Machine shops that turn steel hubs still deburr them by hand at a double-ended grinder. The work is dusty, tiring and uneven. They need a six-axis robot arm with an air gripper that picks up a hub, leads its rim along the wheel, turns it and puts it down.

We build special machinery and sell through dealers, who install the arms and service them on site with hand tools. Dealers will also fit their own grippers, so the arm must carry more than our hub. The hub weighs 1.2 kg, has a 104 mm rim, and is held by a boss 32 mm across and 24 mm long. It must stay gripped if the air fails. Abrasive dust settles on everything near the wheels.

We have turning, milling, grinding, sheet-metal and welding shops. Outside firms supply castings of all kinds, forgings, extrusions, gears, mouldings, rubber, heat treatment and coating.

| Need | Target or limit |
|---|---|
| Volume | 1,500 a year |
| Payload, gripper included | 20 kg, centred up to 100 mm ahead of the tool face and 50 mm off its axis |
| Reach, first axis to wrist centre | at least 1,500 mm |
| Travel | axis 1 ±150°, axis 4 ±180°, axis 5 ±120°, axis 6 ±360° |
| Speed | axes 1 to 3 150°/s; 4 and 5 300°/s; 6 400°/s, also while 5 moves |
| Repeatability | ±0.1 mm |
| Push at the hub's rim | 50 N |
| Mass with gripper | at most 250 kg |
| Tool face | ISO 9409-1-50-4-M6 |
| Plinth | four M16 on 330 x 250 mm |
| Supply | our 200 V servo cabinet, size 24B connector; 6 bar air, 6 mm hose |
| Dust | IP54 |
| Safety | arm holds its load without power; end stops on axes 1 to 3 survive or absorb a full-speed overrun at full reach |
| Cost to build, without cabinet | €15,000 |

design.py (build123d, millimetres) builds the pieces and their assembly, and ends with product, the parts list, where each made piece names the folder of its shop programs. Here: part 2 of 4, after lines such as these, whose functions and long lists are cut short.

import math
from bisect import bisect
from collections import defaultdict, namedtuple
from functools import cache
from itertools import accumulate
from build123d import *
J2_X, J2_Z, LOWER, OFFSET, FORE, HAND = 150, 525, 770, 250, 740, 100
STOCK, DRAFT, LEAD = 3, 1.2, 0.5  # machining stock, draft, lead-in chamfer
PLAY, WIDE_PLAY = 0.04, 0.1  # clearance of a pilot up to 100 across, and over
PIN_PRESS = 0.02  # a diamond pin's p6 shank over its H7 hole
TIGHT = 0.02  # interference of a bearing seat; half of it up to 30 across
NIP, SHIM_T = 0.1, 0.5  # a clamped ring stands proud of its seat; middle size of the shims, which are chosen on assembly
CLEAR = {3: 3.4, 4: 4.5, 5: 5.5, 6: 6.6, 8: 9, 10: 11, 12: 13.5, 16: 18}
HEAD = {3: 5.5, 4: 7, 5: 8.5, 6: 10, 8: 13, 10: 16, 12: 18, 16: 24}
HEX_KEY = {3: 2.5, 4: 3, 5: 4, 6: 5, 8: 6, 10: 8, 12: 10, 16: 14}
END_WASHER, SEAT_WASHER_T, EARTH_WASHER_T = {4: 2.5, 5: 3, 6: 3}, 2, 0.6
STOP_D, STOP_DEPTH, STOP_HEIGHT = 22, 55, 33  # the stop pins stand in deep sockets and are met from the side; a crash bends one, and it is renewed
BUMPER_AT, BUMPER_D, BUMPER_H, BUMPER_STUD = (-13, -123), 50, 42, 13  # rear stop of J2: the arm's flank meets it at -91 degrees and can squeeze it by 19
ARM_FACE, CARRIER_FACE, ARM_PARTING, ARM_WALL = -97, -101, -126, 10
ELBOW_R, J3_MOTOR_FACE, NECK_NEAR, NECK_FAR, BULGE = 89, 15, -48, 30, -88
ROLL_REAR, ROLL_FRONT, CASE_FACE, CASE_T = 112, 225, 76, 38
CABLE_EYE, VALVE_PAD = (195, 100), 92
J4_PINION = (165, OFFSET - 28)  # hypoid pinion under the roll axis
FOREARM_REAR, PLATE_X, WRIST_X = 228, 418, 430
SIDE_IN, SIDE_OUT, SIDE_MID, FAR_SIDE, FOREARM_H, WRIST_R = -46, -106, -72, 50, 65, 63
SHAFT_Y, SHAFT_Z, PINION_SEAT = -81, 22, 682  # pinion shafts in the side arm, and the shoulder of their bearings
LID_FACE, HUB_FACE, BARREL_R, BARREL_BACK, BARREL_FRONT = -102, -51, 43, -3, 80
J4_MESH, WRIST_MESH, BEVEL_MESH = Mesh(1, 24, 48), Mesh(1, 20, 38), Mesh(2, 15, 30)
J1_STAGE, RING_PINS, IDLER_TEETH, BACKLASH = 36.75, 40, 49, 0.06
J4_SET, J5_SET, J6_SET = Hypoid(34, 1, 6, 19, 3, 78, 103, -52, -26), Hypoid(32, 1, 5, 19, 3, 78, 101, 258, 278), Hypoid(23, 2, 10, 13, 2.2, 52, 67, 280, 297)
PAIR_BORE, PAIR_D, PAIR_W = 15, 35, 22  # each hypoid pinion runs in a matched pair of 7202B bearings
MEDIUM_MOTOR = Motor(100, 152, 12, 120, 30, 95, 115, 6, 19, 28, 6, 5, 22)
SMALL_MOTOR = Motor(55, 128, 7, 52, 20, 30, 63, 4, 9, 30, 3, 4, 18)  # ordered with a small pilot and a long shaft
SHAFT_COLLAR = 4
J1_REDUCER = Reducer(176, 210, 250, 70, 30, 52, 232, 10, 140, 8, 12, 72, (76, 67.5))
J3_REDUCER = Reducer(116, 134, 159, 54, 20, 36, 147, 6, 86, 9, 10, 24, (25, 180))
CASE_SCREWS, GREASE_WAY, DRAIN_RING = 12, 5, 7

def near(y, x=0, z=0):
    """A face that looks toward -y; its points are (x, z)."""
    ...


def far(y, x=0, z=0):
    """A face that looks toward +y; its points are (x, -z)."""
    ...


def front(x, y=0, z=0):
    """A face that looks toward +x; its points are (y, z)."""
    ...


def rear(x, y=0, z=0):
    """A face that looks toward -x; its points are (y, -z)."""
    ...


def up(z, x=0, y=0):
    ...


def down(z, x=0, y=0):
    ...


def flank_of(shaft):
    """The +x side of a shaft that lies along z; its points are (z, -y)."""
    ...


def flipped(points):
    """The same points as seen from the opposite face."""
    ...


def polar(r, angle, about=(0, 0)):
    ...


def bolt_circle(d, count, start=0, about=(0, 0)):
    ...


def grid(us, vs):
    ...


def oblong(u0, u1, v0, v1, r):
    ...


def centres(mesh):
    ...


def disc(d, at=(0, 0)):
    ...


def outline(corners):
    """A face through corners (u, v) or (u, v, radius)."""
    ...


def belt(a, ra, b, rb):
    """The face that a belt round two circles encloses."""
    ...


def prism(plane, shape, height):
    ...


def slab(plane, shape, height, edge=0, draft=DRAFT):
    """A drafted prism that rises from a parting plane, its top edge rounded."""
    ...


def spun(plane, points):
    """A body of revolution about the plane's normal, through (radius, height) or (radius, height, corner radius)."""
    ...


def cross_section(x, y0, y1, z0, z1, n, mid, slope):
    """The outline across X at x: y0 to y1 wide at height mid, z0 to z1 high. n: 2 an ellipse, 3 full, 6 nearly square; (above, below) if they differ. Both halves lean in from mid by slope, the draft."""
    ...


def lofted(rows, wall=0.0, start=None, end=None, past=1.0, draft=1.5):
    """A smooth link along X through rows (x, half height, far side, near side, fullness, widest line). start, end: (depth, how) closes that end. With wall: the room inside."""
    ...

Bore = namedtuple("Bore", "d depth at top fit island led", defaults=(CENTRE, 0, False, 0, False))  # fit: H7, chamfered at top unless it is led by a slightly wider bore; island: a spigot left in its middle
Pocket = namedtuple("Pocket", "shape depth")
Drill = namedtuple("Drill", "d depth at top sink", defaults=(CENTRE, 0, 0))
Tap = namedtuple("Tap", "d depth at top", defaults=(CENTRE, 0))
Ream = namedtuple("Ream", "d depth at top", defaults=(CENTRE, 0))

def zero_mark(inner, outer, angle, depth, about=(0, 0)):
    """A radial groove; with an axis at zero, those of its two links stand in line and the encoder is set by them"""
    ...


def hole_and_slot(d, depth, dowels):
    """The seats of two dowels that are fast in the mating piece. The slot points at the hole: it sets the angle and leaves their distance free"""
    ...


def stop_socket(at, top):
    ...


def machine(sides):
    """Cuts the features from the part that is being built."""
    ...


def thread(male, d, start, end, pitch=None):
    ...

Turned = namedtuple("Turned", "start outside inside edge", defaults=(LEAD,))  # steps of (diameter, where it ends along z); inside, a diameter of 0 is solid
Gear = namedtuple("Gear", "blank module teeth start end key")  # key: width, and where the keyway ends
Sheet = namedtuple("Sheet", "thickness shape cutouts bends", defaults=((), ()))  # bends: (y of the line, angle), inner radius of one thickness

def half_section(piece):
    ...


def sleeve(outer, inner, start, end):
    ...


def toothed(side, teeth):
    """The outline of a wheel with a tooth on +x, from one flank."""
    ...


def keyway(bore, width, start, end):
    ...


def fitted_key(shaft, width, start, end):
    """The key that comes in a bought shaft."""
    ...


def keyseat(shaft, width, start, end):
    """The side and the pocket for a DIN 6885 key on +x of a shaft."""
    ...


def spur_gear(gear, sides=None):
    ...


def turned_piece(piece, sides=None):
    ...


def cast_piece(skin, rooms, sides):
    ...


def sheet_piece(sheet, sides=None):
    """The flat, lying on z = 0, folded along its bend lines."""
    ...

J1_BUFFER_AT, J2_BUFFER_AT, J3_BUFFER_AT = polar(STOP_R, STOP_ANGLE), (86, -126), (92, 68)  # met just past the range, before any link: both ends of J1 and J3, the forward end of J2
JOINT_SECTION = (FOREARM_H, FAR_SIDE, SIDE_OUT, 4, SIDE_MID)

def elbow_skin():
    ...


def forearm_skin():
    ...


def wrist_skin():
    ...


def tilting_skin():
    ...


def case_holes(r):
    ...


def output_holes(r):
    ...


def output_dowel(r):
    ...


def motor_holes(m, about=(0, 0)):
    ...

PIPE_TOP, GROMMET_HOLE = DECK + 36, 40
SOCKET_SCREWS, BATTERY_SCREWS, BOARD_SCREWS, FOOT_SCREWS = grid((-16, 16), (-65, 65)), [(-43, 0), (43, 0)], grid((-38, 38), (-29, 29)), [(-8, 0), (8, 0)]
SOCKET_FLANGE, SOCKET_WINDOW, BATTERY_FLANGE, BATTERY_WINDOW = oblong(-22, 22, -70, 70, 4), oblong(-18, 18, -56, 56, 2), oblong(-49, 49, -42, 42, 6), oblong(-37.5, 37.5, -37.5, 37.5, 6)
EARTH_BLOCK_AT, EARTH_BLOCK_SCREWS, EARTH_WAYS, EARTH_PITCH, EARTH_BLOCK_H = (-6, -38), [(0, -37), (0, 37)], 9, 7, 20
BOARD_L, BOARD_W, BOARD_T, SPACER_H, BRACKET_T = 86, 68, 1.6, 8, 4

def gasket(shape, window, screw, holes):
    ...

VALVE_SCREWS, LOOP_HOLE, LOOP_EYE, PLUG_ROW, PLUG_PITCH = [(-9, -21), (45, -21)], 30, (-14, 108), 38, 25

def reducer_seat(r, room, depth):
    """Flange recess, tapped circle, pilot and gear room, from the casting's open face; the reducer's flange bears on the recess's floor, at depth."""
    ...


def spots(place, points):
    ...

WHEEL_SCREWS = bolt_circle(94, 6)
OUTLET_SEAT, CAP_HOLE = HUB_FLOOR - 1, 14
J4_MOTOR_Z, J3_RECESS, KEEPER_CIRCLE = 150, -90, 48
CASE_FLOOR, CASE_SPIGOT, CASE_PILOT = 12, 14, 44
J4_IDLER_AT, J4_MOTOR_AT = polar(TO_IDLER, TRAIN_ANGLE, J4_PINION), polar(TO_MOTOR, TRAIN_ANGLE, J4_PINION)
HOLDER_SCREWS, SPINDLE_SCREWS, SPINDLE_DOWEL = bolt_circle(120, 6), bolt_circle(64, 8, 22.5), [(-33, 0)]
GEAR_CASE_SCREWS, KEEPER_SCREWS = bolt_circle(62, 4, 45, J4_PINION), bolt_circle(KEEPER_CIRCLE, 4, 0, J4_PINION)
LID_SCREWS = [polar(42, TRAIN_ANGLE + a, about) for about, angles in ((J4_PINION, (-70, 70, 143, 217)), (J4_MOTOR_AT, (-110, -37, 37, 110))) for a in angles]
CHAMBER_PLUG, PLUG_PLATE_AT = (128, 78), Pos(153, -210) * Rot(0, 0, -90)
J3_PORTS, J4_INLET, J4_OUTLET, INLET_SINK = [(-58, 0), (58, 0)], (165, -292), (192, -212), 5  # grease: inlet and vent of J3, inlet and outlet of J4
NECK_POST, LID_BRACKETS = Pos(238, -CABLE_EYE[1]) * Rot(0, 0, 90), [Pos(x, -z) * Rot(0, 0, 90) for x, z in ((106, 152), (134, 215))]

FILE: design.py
ELBOW_SIDES = {
    "arm side": (near(J3_RECESS), [*reducer_seat(J3_REDUCER, (124, 60), CARRIER_FACE + J3_REDUCER.flange_to - J3_RECESS),
                                   Tap(8, 23, [CHAMBER_PLUG], BULGE - J3_RECESS), stop_socket(J3_BUFFER_AT, BULGE - J3_RECESS), Tap(12, 20, [(243, 105)], NECK_NEAR - J3_RECESS),
                                   zero_mark(82, 93, 90, 2)]),
    "cable eye": (near(NECK_NEAR), [Bore(GROMMET_HOLE, 36, [CABLE_EYE])]),
    "motor side": (far(J3_MOTOR_FACE), [Bore(142, 0), Bore(MEDIUM_MOTOR.pilot, 5, fit=True), Bore(45, 21, top=5, fit=True), Bore(36, 47),
                                        Tap(6, 15, motor_holes(MEDIUM_MOTOR)), Drill(5, 31, J3_PORTS), Tap(6, 8, J3_PORTS),
                                        Tap(4, 9, spots(NECK_POST, FOOT_SCREWS), J3_MOTOR_FACE - NECK_FAR)]),
    "gear case seat": (far(CASE_FACE), [Bore(170, 0, flipped([J4_PINION])), Bore(CASE_PILOT, CASE_SPIGOT + 1, flipped([J4_PINION]), fit=True), Bore(24, 50, flipped([J4_PINION])), Tap(5, 11, flipped(GEAR_CASE_SCREWS)),
                                        Bore(14, INLET_SINK, [J4_INLET]), Drill(5, 44, [J4_INLET], INLET_SINK), Tap(6, 8, [J4_INLET], INLET_SINK)]),
    "roll front": (front(ROLL_FRONT, 0, OFFSET), [Bore(150, 0), Bore(100, 12, fit=True), Bore(95 - TIGHT, 35, top=12, fit=True), Bore(86, 47), zero_mark(58, 76, 90, 2)]),
    "roll rear": (rear(ROLL_REAR, 0, OFFSET), [Bore(176, 0), Bore(108, 24, fit=True), Bore(107, 70), Tap(5, 13, HOLDER_SCREWS)]),
    "valve pad": (up(VALVE_PAD), [Pocket(oblong(-40, 53, -72, 28, 11), 0), Tap(5, 12, VALVE_SCREWS)]),
}


def elbow_rooms():
    hollow = [(100, 14, 8), (128, 18, 16), (156, 56, 28), (148, 103, 16), (72, 103, 14), (68, 66, 8)]
    return [spun(near(J3_RECESS), [(0, 25), (77, 25), (78, -22, 3), (64, -22, 3), (60, -57), (60, -82, 2), (32, -82, 6), (30, -57, 3), (15, -57, 3), (15, J3_RECESS), (14, -135), (0, -135)]),
            spun(front(0, 0, OFFSET), [(0, 66), (50, 70), (50, 179, 4), (40, 179, 3), (40, 193, 2), (44, 193, 2), (44, 262), (0, 266)]),
            spun(far(0, *CABLE_EYE), [(0, -75), (16, -75), (17, -20, 3), (27, -10, 8), (29, NECK_FAR), (28, 55), (0, 55)]),
            slab(near(NECK_FAR), hollow, NECK_FAR - BULGE - 20, 5) - slab(far(BULGE, *J3_BUFFER_AT), belt((-20, 0), 30, (0, 0), 23), STOP_DEPTH + 8, 5),
            slab(near(NECK_FAR), oblong(165, 200, 138, 174, 10), 66, 5)]


def make_elbow_housing():
    return cast_piece(elbow_skin(), elbow_rooms(), ELBOW_SIDES)


# along the roll axis, z of these pieces is x of the elbow
SPINDLE_THREAD, SPINDLE_KEY = (55, 2, 113, 123), (55, 6, 137, 155)  # a low key with square ends, as the wall is thin; the locknut clamps the ring too
LINER_D, LINER_BORE, LINER_END = 40, 30, 315
RING_SEAT, ROLL_BEARING = 153, 190
# The locknut clamps rear bearing, ring gear, spacer and front bearing against the spindle's flange. The spacer is ground to the length that sets the backlash; the pinion passes its waist.
RING_SPACER = Turned(RING_SEAT, [(66, RING_SEAT + 3.5), (59, ROLL_BEARING - 8), (70, ROLL_BEARING)], [(55 + PLAY, ROLL_BEARING)])
SPINDLE_SHIM = Sheet(SHIM_T, disc(62), [disc(55.2)])  # sets the bearings' preload
SPINDLE = Turned(100, [(50, 113), (55, 123), (52, 127), (55, ROLL_BEARING + LEAD), (60 + TIGHT, 208), (70, 210), (80, FOREARM_REAR), (52 - 2 * PLAY, FOREARM_REAR + 4)], [(LINER_D - 0.18, 135), (42, FOREARM_REAR + 4)])
SPINDLE_SIDES = {"flange": (up(FOREARM_REAR), [Tap(8, 13, SPINDLE_SCREWS), Ream(6, 7, SPINDLE_DOWEL)]), "keyseat": keyseat(*SPINDLE_KEY)}
NUT_WAY = 92  # room for the socket of the KM11 locknut
BEARING_HOLDER = Turned(106, [(132, ROLL_REAR), (108 - WIDE_PLAY, 134), (96, 143)], [(NUT_WAY, 126), (80 - TIGHT, 139), (74, 143)])
BEARING_HOLDER_SIDES = {"flange": (down(106), [Drill(CLEAR[5], 7, HOLDER_SCREWS)])}
SEAL_CAP = Turned(102, [(132, 106), (NUT_WAY - PLAY, 113)], [(65, 110), (56, 113)])
SEAL_CAP_SIDES = {"flange": (down(102), [Drill(CLEAR[5], 5, HOLDER_SCREWS)])}
CABLE_LINER = Turned(92, [(LINER_D, LINER_END)], [(LINER_BORE, LINER_END)], 2)  # wires and hoses twist in it, clear of steel edges


def make_cable_liner():
    return turned_piece(CABLE_LINER)


def make_roll_spindle():
    return turned_piece(SPINDLE, SPINDLE_SIDES)


def make_ring_spacer():
    return turned_piece(RING_SPACER)


def make_spindle_shim():
    return sheet_piece(SPINDLE_SHIM)


def make_bearing_holder():
    return turned_piece(BEARING_HOLDER, BEARING_HOLDER_SIDES)


def make_seal_cap():
    return turned_piece(SEAL_CAP, SEAL_CAP_SIDES)


CASE_WHEEL, CASE_IDLER, CASE_MOTOR = flipped([J4_PINION, J4_IDLER_AT, J4_MOTOR_AT])
GEAR_CASE, CASE_DEPTH, J4_SEAT = belt(CASE_WHEEL, 48, CASE_MOTOR, 48), CASE_T - CASE_FLOOR, CASE_FLOOR + NIP - PAIR_W
GEAR_CASE_SIDES = {
    "gear room": (far(CASE_FACE + CASE_T), [Pocket(belt(CASE_WHEEL, 36.5, CASE_MOTOR, 36.5), CASE_DEPTH),
                                            Bore(PAIR_D, CASE_T - J4_SEAT + SHIM_T, [CASE_WHEEL], CASE_DEPTH, True), Bore(30, CASE_T + CASE_SPIGOT + 1, [CASE_WHEEL]),
                                            Bore(SMALL_MOTOR.pilot, CASE_T + 1, [CASE_MOTOR], CASE_DEPTH, True), Bore(10, CASE_T + 1, [CASE_IDLER], CASE_DEPTH, True), Tap(4, 10, flipped(LID_SCREWS)),
                                            Drill(CLEAR[5], 13, flipped(GEAR_CASE_SCREWS), CASE_DEPTH), Tap(4, 8, flipped(KEEPER_SCREWS), CASE_DEPTH),
                                            Tap(4, 14, motor_holes(SMALL_MOTOR, CASE_MOTOR), CASE_DEPTH)]),
    "seat": (near(CASE_FACE - CASE_SPIGOT), [Bore(280, CASE_SPIGOT, [J4_PINION], island=CASE_PILOT - PLAY)]),
}
GEAR_LID = Sheet(6, GEAR_CASE, [])
GEAR_LID_SIDES = {"outside": (up(GEAR_LID.thickness), [Drill(CLEAR[4], 7, flipped(LID_SCREWS), sink=9), Tap(4, 9, [p for place in (*LID_BRACKETS, PLUG_PLATE_AT) for p in spots(place, FOOT_SCREWS)]), Tap(6, 9, [J4_OUTLET])])}
BEARING_KEEPER = Sheet(3, [(*p, 10) for p in bolt_circle(70, 4)], [disc(30), *(disc(CLEAR[4], p) for p in bolt_circle(KEEPER_CIRCLE, 4))])  # clamps the hypoid pinion's bearings
GEAR_END = SMALL_MOTOR.reach + 0.3
IDLER_SEAT = GEAR_END - 12
J4_MOTOR_GEAR = Gear(Turned(SHAFT_COLLAR, [(18, 20), (26, GEAR_END)], [(9, GEAR_END)]), J4_MESH.module, J4_MESH.pinion, 20, GEAR_END, (3, GEAR_END))
J4_IDLER = Gear(Turned(IDLER_SEAT, [(30, 21), (51, 32)], [(22 - TIGHT / 2, GEAR_END), (19, 32)]), J4_MESH.module, IDLER_TEETH, 21, 32, None)
J4_WHEEL = Gear(Turned(J4_SEAT + PAIR_W, [(21, 20), (50, GEAR_END)], [(12, GEAR_END)]), J4_MESH.module, J4_MESH.wheel, 20, GEAR_END, (4, GEAR_END))
IDLER_PIN = Turned(1, [(10 + 2 * TIGHT, CASE_FLOOR), (13.5, IDLER_SEAT), (10, SMALL_MOTOR.reach)], [(0, SMALL_MOTOR.reach)])
IDLER_PIN_SIDES = {"end": (up(SMALL_MOTOR.reach), [Tap(4, 9)])}


def make_gear_case():
    with BuildPart() as part:
        add(prism(far(CASE_FACE - CASE_SPIGOT), GEAR_CASE, CASE_T + CASE_SPIGOT))
        machine(GEAR_CASE_SIDES)
    return part.part


def make_gear_lid():
    return sheet_piece(GEAR_LID, GEAR_LID_SIDES)


def make_bearing_keeper():
    return sheet_piece(BEARING_KEEPER)


def make_j4_motor_gear():
    return spur_gear(J4_MOTOR_GEAR)


def make_j4_idler():
    return spur_gear(J4_IDLER)


def make_idler_pin():
    return turned_piece(IDLER_PIN, IDLER_PIN_SIDES)


def make_j4_wheel():
    return spur_gear(J4_WHEEL)


# ================================================================ forearm; points across it are (y, z)
MOTOR_Z = 28
SHAFTS = [(SHAFT_Y, SHAFT_Z), (SHAFT_Y, -SHAFT_Z)]
WRIST_MOTORS = grid([SHAFT_Y + math.sqrt(centres(WRIST_MESH) ** 2 - (MOTOR_Z - SHAFT_Z) ** 2)], (MOTOR_Z, -MOTOR_Z))
WRIST_BOLTS, LONG_BOLT, DOWELS, PLATE_SCREWS = [(28, 34), (-11, 51), (-11, -51), (28, -34)], [(-96, 0)], [(-94, 46), (10, -48)], [(-94, -46), (10, 48)]
HOSE_WAY, SCREW_SEAT, FLANGE_BACK, PLUG_SINK = 16, FOREARM_REAR + 12, 390, 52
HATCH_X, HATCH_NEAR, HATCH_FAR = 346, SIDE_OUT + 3, FAR_SIDE - 8
HATCH_SCREWS = [(-52, -27), (-52, 27), (0, -30), (0, 30), (36, -30), (36, 30), (58, 8)]  # the last stands beside the long wrist bolt
HATCH_WINDOW = oblong(-44, 44, -22, 22, 11)
HATCH = Sheet(3, [(-72, 0, 24), (-56, -37, 8), (66, -37, 6), (66, 37, 6), (-56, 37, 8)], [disc(CLEAR[4], p) for p in HATCH_SCREWS])
HATCH_GASKET = gasket(HATCH.shape, HATCH_WINDOW, 4, HATCH_SCREWS)
HATCH_SEAT = [Pocket(oblong(-76, 68, -64, 64, 11), 0), Pocket(HATCH_WINDOW, 16), Tap(4, 14, HATCH_SCREWS)]
FOREARM_SIDES = {
    "wrist face": (front(PLATE_X), [Pocket(oblong(-125, 70, -85, 85, 33), 0), Tap(8, 21, WRIST_BOLTS), Drill(CLEAR[6], 29, LONG_BOLT), *hole_and_slot(6, 9, DOWELS),
                                    Bore(17, PLATE_X - SCREW_SEAT, SPINDLE_SCREWS)]),  # seats of the spindle screws, and the key's way to them
    "spindle face": (rear(FOREARM_REAR), [Bore(140, 0), Bore(52, 5, fit=True), Bore(LINER_D + 0.5, 17), Drill(CLEAR[8], 12, SPINDLE_SCREWS), Ream(6, 7, SPINDLE_DOWEL), zero_mark(56, 68, -90, 2),
                                          Bore(10.5, PLUG_SINK, LONG_BOLT), Drill(8.5, 27, LONG_BOLT, PLUG_SINK), Tap(10, 15, LONG_BOLT, PLUG_SINK)]),  # the key's way to the long bolt
    "near hatch": (near(HATCH_NEAR, HATCH_X), HATCH_SEAT),
    "far hatch": (far(HATCH_FAR, HATCH_X), HATCH_SEAT),
}


def cable_bore():
    return spun(front(0), [(0, 190), (19, 192), (19, 245), (0, 245)])


def forearm_core():
    rows = [(SCREW_SEAT + 2, 52, 50, -56, 2.2, -10), (262, 57, 42, -80, 3.2, -42), (288, 59.5, 37, -94, 4.6, -58), (320, 59.5, 36, -95, 5, -58), (FLANGE_BACK, 59.5, 36, -95, 5, -58)]
    mouth = [(-82, 57.5, 7), (-22, 57.5, 7), (-22, 42, 4), (4, 40, 8), (18, 24, 8)]
    return lofted(rows).fuse(prism(front(385), mouth + flipped(mouth)[::-1], 70), cable_bore()) - prism(front(250, *LONG_BOLT[0]), disc(22), 50)


def make_forearm():
    return cast_piece(forearm_skin(), [forearm_core()], FOREARM_SIDES)


def make_hatch_gasket():
    return sheet_piece(HATCH_GASKET)


def make_forearm_cover():
    return sheet_piece(HATCH)


MOTOR_PLATE_SIDES = {
    "gear side": (front(WRIST_X), [Bore(22, 7.5, SHAFTS, fit=True), Bore(SMALL_MOTOR.pilot, 13, WRIST_MOTORS, fit=True), Bore(HOSE_WAY, 13),
                                   Tap(4, 14, [p for m in WRIST_MOTORS for p in motor_holes(SMALL_MOTOR, m)]), Drill(CLEAR[8], 13, WRIST_BOLTS), Drill(CLEAR[6], 13, LONG_BOLT),
                                   Drill(CLEAR[5], 13, PLATE_SCREWS), Ream(6, 13, DOWELS)]),
    "motor side": (rear(PLATE_X), [Bore(10, 5.5, flipped(PLATE_SCREWS))]),
}


def joint_outline():
    """The section that forearm, motor plate and wrist housing share."""
    half, y_far, y_near, n, y_mid = JOINT_SECTION
    return front(0).to_local_coords(Face(Plane.XZ * cross_section(0, -half, half, -y_far, -y_near, n, -y_mid, math.tan(math.radians(1.5)))))


def make_motor_plate():
    with BuildPart() as part:
        add(prism(front(PLATE_X), joint_outline(), WRIST_X - PLATE_X))
        machine(MOTOR_PLATE_SIDES)
    return part.part


# along a pinion shaft, z runs from the wrist housing's face; its bearing pair alone locates it, and its rear bearing floats
WHEEL_END, SHAFT_KEY, KEEPER_SEAT, PAIR_START = 19, (10, 3, 4, 16), 32, PINION_SEAT - PAIR_W - WRIST_X
WRIST_PINION = Gear(Turned(SHAFT_COLLAR, [(16, 17), (22, GEAR_END)], [(9, GEAR_END)]), WRIST_MESH.module, WRIST_MESH.pinion, 17, GEAR_END, (3, GEAR_END))
WRIST_WHEEL = Gear(Turned(0, [(13.5, 1), (20, 6), (40, WHEEL_END)], [(10, WHEEL_END)]), WRIST_MESH.module, WRIST_MESH.wheel, 6, WHEEL_END, (3, WHEEL_END))
SPACER_TUBE = Turned(KEEPER_SEAT, [(PAIR_D, PAIR_START)], [(30, PAIR_START)], 0.3)  # aluminium like the housing, so the bearings stay clamped as it warms
TUBE_SCREWS = [(-75, -46), (-70, 0), (-75, 46)]
KEEPER_EDGE = [(-61, 53, 9), (-84, 53, 9), (-84, 41, 1), (-99.5, 33, 12), (-99.5, 11, 12), (-84, 3, 1)]
TUBE_KEEPER = Sheet(5, KEEPER_EDGE + flipped(KEEPER_EDGE)[::-1], [*(disc(16, p) for p in SHAFTS), *(disc(CLEAR[6], p) for p in TUBE_SCREWS)])


def make_wrist_pinion():
    return spur_gear(WRIST_PINION)


def make_wrist_wheel():
    return spur_gear(WRIST_WHEEL)


def make_spacer_tube():
    return turned_piece(SPACER_TUBE)


def make_tube_keeper():
    return sheet_piece(TUBE_KEEPER)


# ================================================================ wrist
BOLT_SEAT, TRAY_SEAT, BEND_W = 456, SIDE_IN - 4.5, 15
TRAY_SCREWS, WRIST_LID_SCREWS = grid((516, 573, 630), (-46, 46)), bolt_circle(115, 8)
BEND_OUTER_SCREWS, BEND_INNER_SCREWS, BEND_DOWEL, CAP_SCREWS = bolt_circle(84, 8, 22.5), bolt_circle(48, 8, 22.5), [(-24, 0)], bolt_circle(78, 6, 30)
HOSE_MOUNTS, MOUNT_SINK = grid((-278, -150), (-45, 45)), 1
# Grease crosses the spur gears' room from below to above, and the hypoid room from the cover's nipple to the nose
SPUR_INLET, SPUR_OUTLET, HYPOID_OUTLET = down(2 - FOREARM_H, WRIST_X + 13, SIDE_MID), up(FOREARM_H - 2, WRIST_X + 13, SIDE_MID), front(FORE + WRIST_R - 2, SHAFT_Y)
GREASE_PORT = [Bore(13, 0), Tap(6, 13)]
WRIST_SIDES = {
    "gear side": (near(LID_FACE, FORE), [Pocket(oblong(-68, 76, -76, 76, 11), 0), Bore(104, HUB_FACE - BEND_W - LID_FACE, fit=True), Bore(95, HUB_FACE - LID_FACE, top=HUB_FACE - BEND_W - LID_FACE, fit=True),
                                         Bore(72, SIDE_IN + 1 - LID_FACE, top=HUB_FACE - LID_FACE, fit=True), Tap(4, 11, WRIST_LID_SCREWS),
                                         Bore(12, MOUNT_SINK, HOSE_MOUNTS), Tap(5, 7.5, HOSE_MOUNTS, MOUNT_SINK)]),
    "inner side": (far(SIDE_IN), [Pocket(oblong(502, 648, -70, 70, 8), SIDE_IN - TRAY_SEAT), Tap(4, 9, TRAY_SCREWS, SIDE_IN - TRAY_SEAT), zero_mark(38, 56, -90, 1.5, (FORE, 0))]),
    "motor face": (rear(WRIST_X), [Pocket(oblong(-125, 70, -85, 85, 33), 0), Bore(42, KEEPER_SEAT + 0.5, SHAFTS), Bore(26, 26, WRIST_MOTORS), Pocket(oblong(-86, -59, -55, 55, 11), KEEPER_SEAT + 0.5),
                                   Bore(PAIR_D + 0.5, 90, SHAFTS, KEEPER_SEAT + 0.5, True),  # it guides the long drills
                                   Bore(PAIR_D + 0.5, PAIR_START + 1, SHAFTS), Bore(30, PAIR_START + 45, SHAFTS), Bore(PAIR_D, PAIR_START + PAIR_W, SHAFTS, PAIR_START + 1, True, led=True), Bore(HOSE_WAY - 3, 48),
                                   Tap(6, 13, TUBE_SCREWS, KEEPER_SEAT + 0.5), Tap(6, 13, LONG_BOLT), Drill(CLEAR[8], 45, WRIST_BOLTS), *hole_and_slot(6, 9, flipped(DOWELS)), Tap(5, 12, flipped(PLATE_SCREWS))]),
    "bolt seats": (front(600), [Bore(15, 600 - BOLT_SEAT, WRIST_BOLTS)]),
    "spur inlet": (SPUR_INLET, GREASE_PORT), "spur outlet": (SPUR_OUTLET, GREASE_PORT), "hypoid outlet": (HYPOID_OUTLET, GREASE_PORT),
}
BEND_SCREW_SIDE = (far(SIDE_IN, FORE), [Drill(CLEAR[4], 6, BEND_OUTER_SCREWS, sink=9)])


def wrist_rooms():
    return [slab(near(SIDE_IN), oblong(514, 638, -41, 41, 8), 53.5, 7).fuse(prism(front(WRIST_X - 10), oblong(-82, -38, -38, 38, 10), 30), *(prism(front(WRIST_X - 10, *p), disc(29), 110) for p in SHAFTS)),
            spun(near(0, FORE), [(0, 24), (32, 24), (33, 54, 2), (44, 54, 3), (49, 72), (48, 125), (0, 125)]).fuse(*(prism(front(PINION_SEAT - 10, *p), disc(24), 44) for p in SHAFTS))]


def make_wrist_housing():
    return cast_piece(wrist_skin(), wrist_rooms(), {**WRIST_SIDES, "bearing screws": BEND_SCREW_SIDE})


SHAFT_COVER = Sheet(2, oblong(503, 647, -52, 52, 8), [disc(CLEAR[4], p) for p in TRAY_SCREWS])
LID_T, LID_RIM, LID_SPIGOT, LID_PLUG, LID_NIPPLE = 10, 6, 3, (8, 40), (-26, 4)
LID_R, LID_TAIL = 62, (-67, 28)
WRIST_COVER_SIDES = {"outside": (up(LID_T), [Bore(160, LID_T - LID_RIM, island=104), Drill(CLEAR[4], LID_RIM + 1, WRIST_LID_SCREWS, LID_T - LID_RIM), Tap(12, 14, [LID_PLUG]), Tap(6, 14, [LID_NIPPLE])]),
                     "inside": (down(-LID_SPIGOT), [Bore(160, LID_SPIGOT, island=104 - WIDE_PLAY)])}


def lid_outline():
    """Round, and drawn out to a straight tail toward the forearm."""
    tangent = math.degrees(math.atan2(LID_TAIL[1], LID_TAIL[0]) - math.acos(LID_R / math.hypot(*LID_TAIL)))
    corners = [polar(LID_R, tangent), LID_TAIL, *flipped([LID_TAIL]), polar(LID_R, -tangent)]
    return Face(Wire([Edge.make_three_point_arc(corners[-1], (LID_R, 0), corners[0]), *(Edge.make_line(a, b) for a, b in zip(corners, corners[1:]))]))


def make_shaft_cover():
    return sheet_piece(SHAFT_COVER)


def make_wrist_cover():
    with BuildPart() as part:
        extrude(up(-LID_SPIGOT) * lid_outline(), LID_T + LID_SPIGOT)
        machine(WRIST_COVER_SIDES)
    return part.part


# along the bend axis, z runs outward from the hub's face; the bevel pinion's bearing stands out of it and centres the bend bearing
CROSS_PILOT, CROSS_W, SNAP_RING, TRACK_W, RING_WEB, CROSS_END = 2, 15.9, 1.1, 7.5, 19.7, 32
RING_SHIM = Sheet(SHIM_T, disc(61), [disc(35.2), disc(CLEAR[4], *BEND_DOWEL), *(disc(CLEAR[5], p) for p in BEND_INNER_SCREWS)])  # sets the backlash of J5
SEAL_SLEEVE = Turned(-TRACK_W, [(60, -0.3)], [(56 - 4 * TIGHT, -0.3)])  # the hard track of the J5 seal
UNION_SCREWS = [(0, -24), (0, 24)]
BEVEL_INLET, BEVEL_OUTLET = up(BARREL_R - 1.5, 10), down(1.5 - BARREL_R, 58)  # grease enters behind the bevel pair and leaves at the front bearing
TILTING_SIDES = {
    "flange end": (front(BARREL_FRONT - NIP), [Bore(94, 0), Bore(70, 10 - NIP, fit=True), Bore(62.5, 36), Bore(62 - TIGHT, 74, top=36, fit=True, led=True), Bore(37, 88, top=74, fit=True), Tap(4, 12, CAP_SCREWS)]),
    "hub": (near(HUB_FACE), [Bore(76, 0), Bore(104, TRACK_W, island=56), Bore(40.5, SNAP_RING), Bore(35 - TIGHT, 31, top=SNAP_RING, fit=True),
                             Tap(5, 12, BEND_INNER_SCREWS), Ream(4, 9, BEND_DOWEL), zero_mark(30.5, 38, 90, TRACK_W + 3)]),
    "back": (rear(BARREL_BACK), [Pocket(oblong(-13.5, 13.5, -32, 32, 5), 0), Tap(4, 6, UNION_SCREWS)]),
    "grease inlet": (BEVEL_INLET, GREASE_PORT), "grease outlet": (BEVEL_OUTLET, GREASE_PORT),
}


def tilting_core():
    return spun(front(0), [(0, -26), (16, -25), (16, 8, 2), (29, 8, 3), (29, 108), (0, 110)])


def make_ring_shim():
    return sheet_piece(RING_SHIM)


def make_seal_sleeve():
    return turned_piece(SEAL_SLEEVE)


def make_tilting_body():
    return cast_piece(tilting_skin(), [tilting_core()], TILTING_SIDES)


# ISO 9409-1-50-4-M6 face: rim 63 h8, recess 31.5 H7, four M6 and a 6 H7 dowel hole on a circle of 50
TOOL_SCREWS, TOOL_DOWEL = bolt_circle(50, 4, 45), [(25, 0)]
# The union's stem is pressed into the flange's bore up to a shoulder, and a slot turns it by two flats; it ends behind the recess. Heights are from the tool face
STEM_PILOT, STEM_FLATS, PILOT_START, PILOT_END, STEM_END = 22, 19, -24, -16, -7
DRIVE_SLOT = oblong(-(STEM_FLATS + WIDE_PLAY) / 2, (STEM_FLATS + WIDE_PLAY) / 2, -12, 12, 4.5)
FLANGE_THREAD, FLANGE_KEY, WHEEL_SEAT, CAP_END = (40, 1.5, 59, 68), (33, 5, 14, 32), 33, 87.5
TOOL_FLANGE = Turned(-2, [(30, 10), (FLANGE_KEY[0], WHEEL_SEAT), (35 + TIGHT, WHEEL_SEAT + 9), (38, 59), (40, 68), (37.6, 71), (45, BARREL_FRONT), (50, CAP_END + 1), (63 - PLAY, HAND)],
                     [(24, HAND + PILOT_START), (STEM_PILOT, HAND + PILOT_END), (STEM_FLATS, HAND - 6), (31.5, HAND)], 0.3)
TOOL_FLANGE_SIDES = {"face": (up(HAND), [Tap(6, 8, TOOL_SCREWS), Ream(6, 7, TOOL_DOWEL), Pocket(DRIVE_SLOT, LEAD - PILOT_END)]),
                     "keyseat and zero mark": (flank_of(FLANGE_KEY[0]), [*keyseat(*FLANGE_KEY)[1], Drill(3, 0.5, [(HAND - 5, 0)], (FLANGE_KEY[0] - 63) / 2)])}
BEVEL_SHIM = Sheet(SHIM_T, disc(42), [disc(FLANGE_KEY[0] + 0.2)])  # sets the bevel wheel to its marked mounting distance
BEARING_CAP = Turned(BARREL_FRONT, [(2 * BARREL_R, 85), (70, CAP_END)], [(62, CAP_END)])
BEARING_CAP_SIDES = {"rim": (up(85), [Drill(CLEAR[4], 6, CAP_SCREWS), Drill(3, 0.5, [(39, 0)])])}  # the dimple is the zero mark of J6


def make_tool_flange():
    return turned_piece(TOOL_FLANGE, TOOL_FLANGE_SIDES)


def make_bevel_shim():
    return sheet_piece(BEVEL_SHIM)


def make_bearing_cap():
    return turned_piece(BEARING_CAP, BEARING_CAP_SIDES)


# ================================================================ gripper; z runs from the tool flange
GRIPPER_TOP, GRIPPER_END, GRIPPER_D, JAW_FACE, GRIP_R, FINGER_W = 62, 112, 112, 114, 16, 18
JAW_RANGE, OVERTRAVEL, GRIPPER_SCREWS, FINGER_SCREWS = (0, 6), 2, bolt_circle(78, 3, 60), [(36, 0), (46, 0)]
# Two extensions carry the air from the union's stem through the adapter's bore; the hoses to the gripper are plugged and released through two windows
EXTENSION, ADAPTER_D, ADAPTER_WINDOW = 20, 92, oblong(-12, 12, 12, 56, 8)

ADAPTER = Turned(-4, [(31.5 - PLAY, 0), (78, 16), (ADAPTER_D, GRIPPER_TOP)], [(24, 10), (64, GRIPPER_TOP)])
ADAPTER_SIDES = {"flange side": (down(0), [Drill(CLEAR[6], 11, TOOL_SCREWS), Ream(6, 7, TOOL_DOWEL)]),
                 "rim": (up(GRIPPER_TOP), [Tap(6, 13, GRIPPER_SCREWS)]),
                 "near window": (near(-ADAPTER_D / 2), [Pocket(ADAPTER_WINDOW, 18)]), "far window": (far(ADAPTER_D / 2), [Pocket(flipped(ADAPTER_WINDOW), 18)])}
FINGER = [(GRIP_R, JAW_FACE - 1), (52, JAW_FACE - 1), (52, JAW_FACE + 10, 2), (27, JAW_FACE + 10, 4.5), (27, 170, 20), (23, 194, 2), (GRIP_R, 194, 1)]
FINGER_SIDES = {"foot": (down(JAW_FACE), [Pocket(oblong(6, 62, -14, 14, 11), 0), Drill(CLEAR[5], 11, FINGER_SCREWS)])}


def make_gripper_adapter():
    return turned_piece(ADAPTER, ADAPTER_SIDES)


def make_finger():
    with BuildPart() as part:
        extrude(near(0) * outline(FINGER), FINGER_W / 2, both=True)
        machine(FINGER_SIDES)
    return part.part


# ================================================================ bought: screws, pins, keys, bearings, seals
@cache
def make_screw(d, length, standard="ISO4762"):
    rim, height = {"ISO4762": (HEAD[d] / 2, d), "ISO7380": (0.95 * d, 0.55 * d), "ISO10642": (1.12 * d, 0)}[standard]
    head = {"ISO4762": [(d / 2, 0), (rim, 0), (rim, 0.9 * d), (rim - 0.1 * d, d)],
            "ISO7380": [(d / 2, 0), (rim, 0), (0.9 * rim, 0.4 * height), (0.5 * rim, height)], "ISO10642": [(d / 2, -0.62 * d), (rim, 0)]}[standard]
    with BuildPart() as part:
        add(spun(up(0), [(0, -length), (d / 2 - 0.4, -length), (d / 2, 0.4 - length), *head, (0, height)]))
        with BuildSketch(up(height)):
            RegularPolygon(HEX_KEY[d] / (2 if standard == "ISO4762" else 2.5), 6, major_radius=False)
        extrude(amount=-0.45 * d, mode=Mode.SUBTRACT)
    return part.part


def make_pin(d, length):
    return turned_piece(Turned(0, [(d, length)], [(0, length)]))


def make_diamond_pin(d, shank, head):
    """A round shank under a head that is relieved along x: beside a pilot it sets the angle and leaves the radius free"""
    across, along = 0.375 * d, 0.75 * d
    with BuildPart() as part:
        add(prism(up(shank), [(across, 0), (0, along), (-across, 0), (0, -along)], head))
        add(make_pin(d, shank + head), mode=Mode.INTERSECT)
        add(make_pin(d + PIN_PRESS, shank))
    return part.part


def make_washer(d):
    """The thick washer that holds a gear on the end of its shaft."""
    return sleeve(3 * d, d + 0.3, 0, END_WASHER[d])


def make_sealing_washer(d):
    return sleeve(d + 4, d + 0.2, 0, 1)


def make_seat_washer():
    return sleeve(16, 8.4, 0, SEAT_WASHER_T)


def make_earth_washer():
    """Its teeth are left off"""
    return sleeve(10, 5.3, 0, EARTH_WASHER_T)


def make_shim_ring():
    return sleeve(21, PAIR_BORE + 0.1, 0, SHIM_T)


def make_seat_shim():
    """Under the outer rings of J4's pair: chosen from 0.5 to 1.0 to the pair's measured width, so that it always stands NIP proud against the keeper."""
    return sleeve(PAIR_D - 0.1, 25, 0, SHIM_T)


def make_key(shaft, width, start, end, form="A"):
    """Form A fills its seat's round ends; form B is square and lies between them."""
    shape = oblong(-width / 2, width / 2, start, end, width / 2) if form == "A" else oblong(-width / 2, width / 2, start + width / 2, end - width / 2, 0)
    return prism(front(shaft / 2 - 0.6 * width), shape, width)


def make_inner_ring(bore, outside, width):
    return sleeve(bore + 0.32 * (outside - bore), bore, 0, width)


def make_outer_ring(bore, outside, width):
    return turned_piece(Turned(0, [(outside, width)], [(bore + 0.32 * (outside - bore) + 0.06, width)]))


def make_snap_ring_outer():
    return make_outer_ring(15, 35, CROSS_W).fuse(sleeve(39.7, 33, CROSS_W - CROSS_PILOT - SNAP_RING, CROSS_W - CROSS_PILOT))


def make_needle_bearing():
    return turned_piece(Turned(0, [(28, 12)], [(22.06, 12)]))


BEND_BEARING_SIDES = {"back": (down(0), [Tap(4, 10, BEND_OUTER_SCREWS)])}


def make_bend_bearing_outer():
    return turned_piece(Turned(0, [(95 - PLAY, BEND_W)], [(62.06, BEND_W)]), BEND_BEARING_SIDES)


def make_bend_bearing_inner():
    return turned_piece(Turned(0, [(62, BEND_W)], [(35, BEND_W)]), {"face": (up(BEND_W), [Drill(CLEAR[5], 16, BEND_INNER_SCREWS), Drill(CLEAR[4], 16, BEND_DOWEL)])})


def make_seal(shaft, outside, width):
    """Radial shaft seal; its lip is drawn 0.15 into the shaft."""
    a, b = shaft / 2, outside / 2
    return spun(up(0), [(b, 0), (b, width), (b - 1, width), (b - 1, 1.2), (a + 1.4, 1.2), (a + 1.4, width - 1), (a - 0.15, width - 1), (a - 0.15, width - 2), (a + 0.5, 0)])


def make_o_ring(bore):
    with BuildPart() as part:
        Torus(bore / 2 + 1, 1)
    return part.part


def make_locknut(d, outside, height, face):
    with BuildPart() as part:
        revolve(half_section(Turned(0, [(face, 1.5), (outside, height)], [(d, height)])))
        with PolarLocations(outside / 2, 4):
            Box(3 + d / 18, 3 + d / 14, 3 * height, mode=Mode.SUBTRACT)
    return part.part


def make_buffer():
    bore = STOP_D / 2 - 0.25
    return spun(up(0), [(bore, 0), (15, 0), (15, STOP_HEIGHT, 2), (bore, STOP_HEIGHT)])


def make_bumper():
    """Its steel foot and stud are drawn in one with it"""
    return spun(up(0), [(0, -BUMPER_STUD), (4, -BUMPER_STUD), (4, 0), (BUMPER_D / 2, 0), (BUMPER_D / 2, BUMPER_H, 3), (0, BUMPER_H)])


def hex_fitting(d, stud, flats, height, *more):
    with BuildPart() as part:
        with BuildSketch():
            RegularPolygon(flats / 2, 6, major_radius=False)
        extrude(amount=height)
        add([prism(down(0), disc(d), stud), *more])
    return part.part


def make_nipple():
    return hex_fitting(6, 5, 7, 3, spun(up(3), [(0, 0), (2.2, 0), (2.2, 3), (3.2, 4.5), (2, 7), (0, 7)]))


def make_plug(*steps):
    with BuildPart() as part:
        revolve(half_section(Turned(-9, steps, [(0, 3)])))
        with BuildSketch(up(3)):
            RegularPolygon(3, 6, major_radius=False)
        extrude(amount=-6, mode=Mode.SUBTRACT)
    return part.part


def make_cap_plug():
    return spun(up(0), [(0, -5), (CAP_HOLE / 2, -5, 1), (CAP_HOLE / 2, 0), (CAP_HOLE / 2 + 1, 0), (CAP_HOLE / 2 + 1, 1.5, 1), (0, 1.5)])


def make_air_inlet():
    return hex_fitting(10, 11, 14, 8, prism(up(8), disc(12), 12), prism(down(-11), disc(8), 5)) - prism(down(20), disc(4), 36)


def make_thin_nut(d, flats):
    with BuildPart() as part:
        with BuildSketch():
            RegularPolygon(flats / 2, 6, major_radius=False)
            Circle(d / 2, mode=Mode.SUBTRACT)
        extrude(amount=d / 2)
    return part.part


def make_spacer():
    return hex_fitting(3, 4, 5.5, SPACER_H) - prism(down(SPACER_H), disc(3), 6.5)


# ================================================================ bought: motors
def sockets(m, aim):
    """Mouths of the power and the encoder socket, whose heads are set to look to the side, front or outward; those in the forearm are square and latch."""
    x = m.frame / 2 + m.socket / 2 + 1
    return {"side": [Plane((x, -0.15 * m.frame, z * m.length), z_dir=(0, 1, 0)) for z in (-0.45, -0.62)],
            "front": [Plane((x, y, 30 - m.length), z_dir=(0, 0, 1)) for y in (14, -12)],
            "latch": [Plane((x, 0, z), (0, 0, 1), (1, 0, 0)) for z in (-64, -34)],
            "out": [Plane((x, 0, z * m.length), z_dir=(1, 0, 0)) for z in (-0.45, -0.72)]}[aim]


def make_motor(m, aim):
    half, room = m.frame / 2, 0.44 * m.frame
    with BuildPart() as part:
        with BuildSketch():
            RectangleRounded(m.frame, m.frame, m.frame / 9)
            with Locations(motor_holes(m)):
                Circle(CLEAR[m.screw] / 2, mode=Mode.SUBTRACT)
        extrude(amount=-m.flange)
        with BuildSketch():
            RegularPolygon(half - 0.5, 8, major_radius=False, rotation=22.5)
        extrude(amount=-m.length)
        revolve(half_section(Turned(-1, [(m.pilot - PLAY, 3)], [(0, 3)])))
        for mouth, d in zip(sockets(m, aim), (m.socket, 0.6 * m.socket)):
            back = mouth.offset(-m.socket)
            add([prism(back, oblong(-8, 8, -6, 6, 1) if aim == "latch" else disc(d), m.socket)] + (aim != "latch") * [prism(front(half - 6, *tuple(mouth.offset(-m.socket / 2).origin)[1:]), disc(0.8 * d), m.socket / 2 + 6)])
        add(spun(up(0), [(0, 3), (m.shaft / 2 + 1.53, 3), (m.shaft / 2 + 1.53, -m.flange), (room, -m.flange), (room, 8 - m.length), (m.shaft / 2 + 1.53, 8 - m.length),
                         (m.shaft / 2 + 1.53, -m.length), (0, -m.length)]), mode=Mode.SUBTRACT)
    return part.part


def make_stator(m):
    return sleeve(0.88 * m.frame, 0.5 * m.frame, -0.66 * m.length, -m.flange)


def make_brake(m):
    """Magnet and pressure plate on both sides of the rotor's disc."""
    a, b, c, z = m.shaft / 2 + 4, 0.37 * m.frame, 0.44 * m.frame, -0.76 * m.length
    return spun(up(0), [(a, z + 6), (c, z + 6), (c, 8 - m.length), (a, 8 - m.length), (a, z - 3.3), (b, z - 3.3), (b, z + 0.3), (a, z + 0.3)])


def make_encoder(m):
    r = m.cap_d / 2
    with BuildPart() as part:
        add(spun(down(-m.length), [(0, 9), (0.5 * r, 9), (0.5 * r, 0), (r, 0), (0.98 * r, 0.4 * m.cap_h, 3), (0.74 * r, 0.58 * m.cap_h, 2), (0.68 * r, m.cap_h, 4), (0, m.cap_h)]))
        with Locations(motor_holes(m)):
            Cylinder(m.screw, 4 * m.length, mode=Mode.SUBTRACT)
    return part.part


def rotor_sides(m):
    return {"end": (up(m.reach), [Tap(m.end_screw, 3 * m.end_screw)])}


def make_rotor(m):
    journal, z = m.shaft + 3, -0.76 * m.length
    steps = [(0.4 * m.cap_d, -m.length - 0.1), (journal, z - 3), (0.7 * m.frame, z), (journal, -0.64 * m.length), (0.48 * m.frame, -m.flange - 0.1), (journal, SHAFT_COLLAR), (m.shaft - 0.02, m.reach)]
    return turned_piece(Turned(-m.length - 3, steps, [(0, m.reach)]), rotor_sides(m)).fuse(fitted_key(m.shaft, m.key, 7, m.reach - 4))


# ================================================================ bought: cycloidal reducers; z runs from the output face
def case_sides(r):
    return {"flange": (up(r.flange_to), [Drill(CLEAR[r.case_screw], r.flange_to - r.flange_from, case_holes(r))])}


def make_reducer_case(r):
    groove = r.flange_to + 4
    outside = [(r.case_d - 1, r.flange_from), (r.flange_d, r.flange_to), (r.case_d - WIDE_PLAY, groove), (r.case_d - 3, groove + 2.8), (r.case_d - WIDE_PLAY, r.length + 1)]
    inside = [(r.out_d + 10, 13), (r.out_d + 0.06, 24), (r.out_d + 4, r.length - 10), (r.out_d + 0.06, r.length + 1)]
    with BuildPart() as part:
        revolve(half_section(Turned(6, outside, inside)))
        with BuildSketch(up(24)):
            with PolarLocations(r.out_d / 2 + 3, RING_PINS):
                Circle(2.5)
        extrude(amount=r.length - 34)
        machine(case_sides(r))
    return part.part


def carrier_sides(r):
    return {"output": (down(0), [Tap(r.out_screw, 1.5 * r.out_screw + 4, output_holes(r))] + [Ream(8, 12, output_dowel(r))] * (r != J1_REDUCER))}


def crank_places(mesh):
    return bolt_circle(2 * centres(mesh), 3, 60)


def grease_ways(r):
    ways = []
    for radius, angle, face, level in ((*r.drain, 0, 27), (r.out_d / 2 - 12, r.drain[1] + 180, r.length, r.length - 14)):
        ways += [Rot(0, 0, angle) * way for way in (prism(up(face, radius), disc(GREASE_WAY), level - face), prism(front(radius - 1, 0, level), disc(GREASE_WAY - 1), r.out_d / 2))]
    return ways


def make_reducer_carrier(r, mesh=None):
    middle = r.length / 2 + 7
    steps = [(r.out_d - WIDE_PLAY, 5), (r.out_d, 24), (r.out_d - 8, 25), (r.out_d - 1, middle - 0.5), (r.out_d - 8, middle + 0.5), (r.out_d - 1, r.length - 11), (r.out_d - 8, r.length - 10), (r.out_d, r.length)]
    inside = [(r.bore, r.length)] if mesh else [(r.bore, 38), (90.06, 48.2), (80.06, r.length)]
    seats = [Bore(20.06, r.length - 30, crank_places(mesh))] if mesh else []
    return turned_piece(Turned(0, steps, inside), {**carrier_sides(r), "input": (up(r.length), seats)}).cut(*grease_ways(r))


@cache
def make_crank(r, mesh):
    blank = Turned(30.1, [(20, r.length + 2), (mesh.module * (mesh.wheel + 2), r.length + 11)], [(0, r.length + 11)])
    return spur_gear(Gear(blank, mesh.module, mesh.wheel, r.length + 2, r.length + 11, None))


SLEEVE_TOP = 80
INPUT_SLEEVE_SIDES = {"flange": (up(SLEEVE_TOP), [Tap(6, 8, WHEEL_SCREWS)])}


def make_input_sleeve():
    return turned_piece(Turned(38.1, [(90, 48.1), (80, 72), (106, SLEEVE_TOP), (80 - PLAY, 86)], [(72, 86)]), INPUT_SLEEVE_SIDES)


# ================================================================ bought: lapped hypoid and bevel sets
TIP_ROOM, FLANK_PLAY = 0.3, 0.05
BEVEL_BACKLASH, BEVEL_TOE = 0.04, 21.2  # of the lapped pair, which a shim behind each gear sets; where the pinion is faced off, from the apex


def thread_half(h, r):
    """Half the thickness of a pinion's 20 degree thread at a radius."""
    return h.lead / h.starts / 4 + ((h.head - h.depth) / 2 - r) * math.tan(math.radians(20))


def pinion_head(h):
    tip, root, step = h.head / 2, h.head / 2 - h.depth, 360 / h.starts
    side, edges = [(r := root + h.depth * k / 6, 360 * thread_half(h, r) / h.lead) for k in range(7)], []
    for at in (step * k for k in range(h.starts)):
        rising, falling = ([Vector(polar(r, at + way * a)) for r, a in side] for way in (-1, 1))
        edges += [Edge.make_spline(rising), Edge.make_three_point_arc(rising[-1], polar(tip, at), falling[-1]), Edge.make_spline(falling),
                  Edge.make_three_point_arc(falling[0], polar(root, at + step / 2), polar(root, at + step - side[0][1]))]
    head = Solid.extrude_linear_with_rotation(up(h.start) * Face(Wire(edges)), (0, 0, h.start), (0, 0, h.end - h.start), 360 * (h.start - h.end) / h.lead)
    return head if head.volume > 0 else Solid.cast(head.wrapped.Reversed())


def ring_root(h, pinion):
    return pinion.position.Z - h.head / 2 - TIP_ROOM


def ring_teeth(h, pinion):
    """The spiral teeth that the pinion's thread leaves standing as the two turn together. pinion: its place as the ring sees it."""
    seen, advance = Plane(pinion), -h.lead / 2 / math.pi
    along, under = seen.z_dir, math.atan2(-seen.y_dir.Z, -seen.x_dir.Z)
    offset, start = along.cross(seen.origin).Z, seen.origin.dot(along) + h.start
    rolling = math.copysign(advance * h.teeth / h.starts, offset)

    def gap(r, drop):
        reach, angles = math.sqrt((h.head / 2 + 2 * TIP_ROOM) ** 2 - drop ** 2), []
        for y, way in grid([reach * k / 20 for k in range(-20, 21)], (-1, 1)):
            x = math.copysign(math.sqrt(max(r * r - (offset + y) ** 2, 0)), start)
            face = start + advance * (under + math.atan2(y, drop)) + way * (thread_half(h, math.hypot(y, drop)) + FLANK_PLAY)
            if 0 <= x - start <= h.end - h.start:
                angles.append(math.degrees(math.atan2(along.Y, along.X) + math.atan2(offset + y, x) + (x - face) / rolling))
        return Vector(polar(r, max(angles))), Vector(polar(r, min(angles) + 360 / h.teeth))

    def section(rise):
        a, b = zip(*(gap(h.inner / 2 + (h.outer - h.inner) * k / 8, h.head / 2 + TIP_ROOM - rise) for k in range(5)))
        return up(ring_root(h, pinion) + rise) * Wire([Edge.make_spline(list(a)), Edge.make_line(a[-1], b[-1]), Edge.make_spline(list(b[::-1])), Edge.make_line(b[0], a[0])])

    tooth = Solid.make_loft([section(0), section(h.depth)], ruled=True)
    return [Rot(0, 0, 360 * k / h.teeth) * tooth for k in range(h.teeth)]


def make_j4_ring():
    pinion = ROLL.inverse() * J4_SHAFT
    root = ring_root(J4_SET, pinion)
    with BuildPart() as part:
        revolve(half_section(Turned(139 + SHIM_T, [(62, 140.5), (70, 145), (J4_SET.outer + 2, root)], [(55 + PLAY, RING_SEAT), (J4_SET.inner - 2, root)])))
        add(ring_teeth(J4_SET, pinion))
        add(keyway(55, 6, 139, RING_SEAT), mode=Mode.SUBTRACT)
    return part.part


def make_j5_ring():
    pinion = HUB.inverse() * J5_SHAFT
    root = ring_root(J5_SET, pinion)
    with BuildPart() as part:
        revolve(half_section(Turned(CROSS_PILOT + 1, [(35 - PLAY, BEND_W + SHIM_T), (J5_SET.outer + 1.5, root)], [(24, 7), (28 - TIGHT, RING_WEB), (J5_SET.inner - 2, root)])))
        add(ring_teeth(J5_SET, pinion))
        machine({"web": (up(RING_WEB), [Drill(CLEAR[5], 5, BEND_INNER_SCREWS, sink=11.25), Ream(4, 5, BEND_DOWEL)])})
    return part.part


SPLINE_START = 14


def spline(play):
    """DIN 5480 15 x 1 x 13; its flanks are drawn straight"""
    tooth = [(6.4, -10), (7.4, -3.5), (7.4, 3.5), (6.4, 10)]
    return prism(up(SPLINE_START), [polar(r + play, a + 360 * k / 13) for k in range(13) for r, a in tooth], CROSS_END - SPLINE_START - 0.3 * (not play))


def make_j6_ring():
    pinion = J6_CROSS.inverse() * J6_SHAFT
    with BuildPart() as part:
        revolve(half_section(Turned(CROSS_PILOT + SHIM_T, [(22, RING_WEB + 0.5), (J6_SET.outer + 1, ring_root(J6_SET, pinion)), (38, 26), (24, CROSS_END)], [(15 + PLAY, SPLINE_START + 1), (12, CROSS_END)], 0.3)))
        add(ring_teeth(J6_SET, pinion))
        add(spline(0.02), mode=Mode.SUBTRACT)
    return part.part


SHANK_KEY = (12, 4, 14, 28)
SHANK_SIDES = {"end": (up(30), [Tap(5, 14)]), "keyseat": keyseat(*SHANK_KEY)}
SHANK_THREAD = thread(True, PAIR_BORE, PAIR_START - 7, PAIR_START, 1)


def make_j4_hypoid_pinion():
    return turned_piece(Turned(J4_SET.end, [(21, J4_SEAT - SHIM_T), (PAIR_BORE, CASE_FLOOR - 1), (12, 30)], [(0, 30)]), SHANK_SIDES).fuse(pinion_head(J4_SET))


def make_wrist_hypoid_pinion(h):
    """Head, bearing seat and long shank are one piece; that of J6 has a neck, which passes over the J5 ring."""
    steps = [(10 + TIGHT / 2, WHEEL_END), (13, PAIR_START - 7), (PAIR_BORE, PAIR_START + PAIR_W + SHIM_T), (21, J5_SET.start)] + [(12, h.start)] * (h.start > J5_SET.start)
    return turned_piece(Turned(-6, steps, [(0, h.start)]), {"keyseat": keyseat(*SHAFT_KEY)}).fuse(pinion_head(h))


def bevel_teeth(teeth, mate):
    """Teeth of a straight bevel gear with its apex at the origin, their flanks spherical involutes of 20 degrees."""
    m, cone = BEVEL_MESH.module, math.atan2(teeth, mate)
    pitch, height, small = m * teeth / 2, m * mate / 2, 0.7

    def on_back_cone(rise):
        return pitch + rise * math.cos(cone), height - rise * math.sin(cone)

    def unrolled(slope):
        return math.acos(math.cos(slope) / math.cos(base)) / math.sin(base) - math.acos(math.tan(base) / math.tan(slope))

    base = math.asin(math.sin(cone) * math.cos(math.radians(20)))
    floor, low, high = (cone + math.atan(rise * m / math.hypot(pitch, height)) for rise in (-1.25, -1.1, 1.1))
    slopes = [max(base, low) + (high - max(base, low)) * (k / 8) ** 1.5 for k in range(9)]
    side = [(height * math.tan(s), math.degrees((math.pi * m - BEVEL_BACKLASH) / (4 * pitch) + unrolled(cone) - unrolled(s))) for s in slopes]
    side.insert(0, (height * math.tan(floor), side[0][1]))
    tip, root = on_back_cone(m), on_back_cone(-2.2 * m)
    blank = spun(up(0), [(0, small * root[1]), (small * root[0], small * root[1]), (small * tip[0], small * tip[1]), tip, root, (0, root[1])])
    return blank & Solid.make_loft([up(height * f) * toothed([(r * f, a) for r, a in side], teeth) for f in (0.55, 1.35)], ruled=True)


CROSS_SIDES = {"end": (up(CROSS_END - 0.3), [Tap(6, 15)])}


def make_bevel_pinion():
    """z runs from the face of the tilting body's hub."""
    with BuildPart() as part:
        revolve(half_section(Turned(-21, [(21, CROSS_PILOT - CROSS_W - SHIM_T), (15, SPLINE_START)], [(0, SPLINE_START)], 0.05)))
        add([spline(0), Pos(0, 0, HUB_FACE) * bevel_teeth(BEVEL_MESH.pinion, BEVEL_MESH.wheel)])
        split(bisect_by=up(HUB_FACE + BEVEL_TOE))
        machine(CROSS_SIDES)
    return part.part


def make_bevel_wheel():
    """Keyed and 0.08 tight; the teeth's thrust only ever presses it onto its shim. Its tips are turned to pass the barrel's bore."""
    with BuildPart() as part:
        add([bevel_teeth(BEVEL_MESH.wheel, BEVEL_MESH.pinion), spun(up(0), [(0, 18), (24, 18), (24, WHEEL_SEAT - 2), (21, WHEEL_SEAT - SHIM_T), (0, WHEEL_SEAT - SHIM_T)])])
        add([prism(up(0), disc(FLANGE_KEY[0] - 0.08), 40), keyway(*FLANGE_KEY[:2], 0, 40), sleeve(70, 61, 0, 40)], mode=Mode.SUBTRACT)
    return part.part


# ================================================================ bought: connector, battery box, valve, gripper
INSERT = oblong(-17, 17, -55, 55, 2)


def make_socket_insert():
    return prism(up(-12), INSERT, 22)


def make_robot_socket():
    """Bulkhead housing size 24B, holes 130 x 32; its two locking levers are drawn shut and without their hooks"""
    lever = prism(up(18), oblong(-23.5, 23.5, 38, 61.4, 3), 20) - prism(up(26), oblong(-21.2, 21.2, 0, 60.2, 2), 12)
    with BuildPart() as part:
        add([prism(up(0), SOCKET_FLANGE, 4), prism(up(0), oblong(-21, 21, -60, 60, 5), 26), lever, Rot(0, 0, 180) * lever])
        add(prism(up(0), INSERT, 26), mode=Mode.SUBTRACT)
        machine({"flange": (up(4), [Drill(CLEAR[4], 5, SOCKET_SCREWS)])})
    return part.part


def make_socket_gasket():
    return sheet_piece(gasket(SOCKET_FLANGE, SOCKET_WINDOW, 4, SOCKET_SCREWS))


def make_robot_plug():
    with BuildPart() as part:
        loft([up(z) * outline(oblong(-21, 21, -half, half, 7)) for z, half in ((26, 60), (46, 60), (118, 36))], ruled=True)
        add([prism(down(26), INSERT, 15), *(spun(up(118, 0, y), [(0, 0), (15, 0), (15, 8), (13, 8), (13, 24, 5), (0, 24)]) for y in (-17, 17))])
    return part.part


def make_earth_block():
    """All its push-in terminals are one conductor"""
    half = EARTH_WAYS * EARTH_PITCH / 2 + 1
    with BuildPart() as part:
        add([prism(up(0), oblong(-6, 6, -42, 42, 3), 4), prism(up(0), oblong(-6, 6, -half, half, 1), EARTH_BLOCK_H)])
        with Locations(up(EARTH_BLOCK_H)), GridLocations(0, EARTH_PITCH, 1, EARTH_WAYS):
            Hole(2.2, 2)
        machine({"feet": (up(4), [Drill(CLEAR[4], 5, EARTH_BLOCK_SCREWS)])})
    return part.part


CELLS, LID_POSTS = grid((-18, 18), (-18, 18)), [(0, -31), (0, 31)]
BATTERY_BOX_SIDES = {"flange": (up(4), [Bore(34.6, 62, CELLS), Drill(CLEAR[4], 5, BATTERY_SCREWS), Tap(4, 10, LID_POSTS)])}


def make_battery_box():
    with BuildPart() as part:
        add([prism(up(0), BATTERY_FLANGE, 4), prism(down(0), oblong(-37, 37, -37, 37, 14), 62)])
        machine(BATTERY_BOX_SIDES)
    return part.part


def make_battery_lid():
    return sheet_piece(Sheet(4, oblong(-38, 38, -38, 38, 8), [disc(CLEAR[4], p) for p in LID_POSTS]))


def make_cell():
    return turned_piece(Turned(0, [(33.2, 60), (9, 61.5)], [(0, 61.5)]))


VALVE_PORTS, VALVE_H = [(6, -32), (6, -12)], 40


def make_valve_block():
    with BuildPart() as part:
        add([prism(up(0), oblong(-16, 52, -50, 8, 3), 16), *(prism(up(0), oblong(x - 9, x + 9, -58, 8, 2), VALVE_H) for x in (8, 28)),
             *(prism(up(VALVE_H, *p), disc(9), 12) for p in VALVE_PORTS), *(prism(far(8, x, 24), disc(11), 8) for x in (8, 28))])
        machine({"foot": (up(16), [Drill(CLEAR[5], 17, VALVE_SCREWS)])})
    return part.part


def make_grommet(hole, bore, length, rim=3):
    """Split, so that it goes round a harness whose plugs are on; its holes are drawn as one"""
    return spun(up(0), [(bore / 2, -4, 1), (hole / 2 + rim, -4, 1), (hole / 2 + rim, 0), (hole / 2, 0), (hole / 2, length), (bore / 2, length, 1)])


UNION_PORTS, UNION_FOOT, GRIPPER_PORTS, SWIVEL_MOUTH = (-14, -25), 5, [(0, -5.5), (0, 5.5)], (15, 0, 6)
STEM_FACE, GRIPPER_BACK = up(STEM_END), down(GRIPPER_TOP - 3)
STEM_SIDES, GRIPPER_SIDES = ({"air ports": (face, [Tap(5, 6, GRIPPER_PORTS)])} for face in (STEM_FACE, GRIPPER_BACK))


def make_swivel_fitting():
    """Its hollow bolt is driven from above while the body stands still"""
    reach, _, height = SWIVEL_MOUTH
    with BuildPart() as part:
        revolve(half_section(Turned(-4, [(5, 0), (10, 12)], [(0, 12)])))
        add(prism(front(0, 0, height), disc(8), reach))
        with BuildSketch(up(12)):
            RegularPolygon(1.5, 6, major_radius=False)
        extrude(amount=-1.5, mode=Mode.SUBTRACT)
    return part.part


def make_port_extension():
    return hex_fitting(5, 4, 8, EXTENSION) - spun(up(0), [(0, -5), (1.2, -5), (1.2, EXTENSION - 6), (2.5, EXTENSION - 6), (2.5, EXTENSION + 1), (0, EXTENSION + 1)])
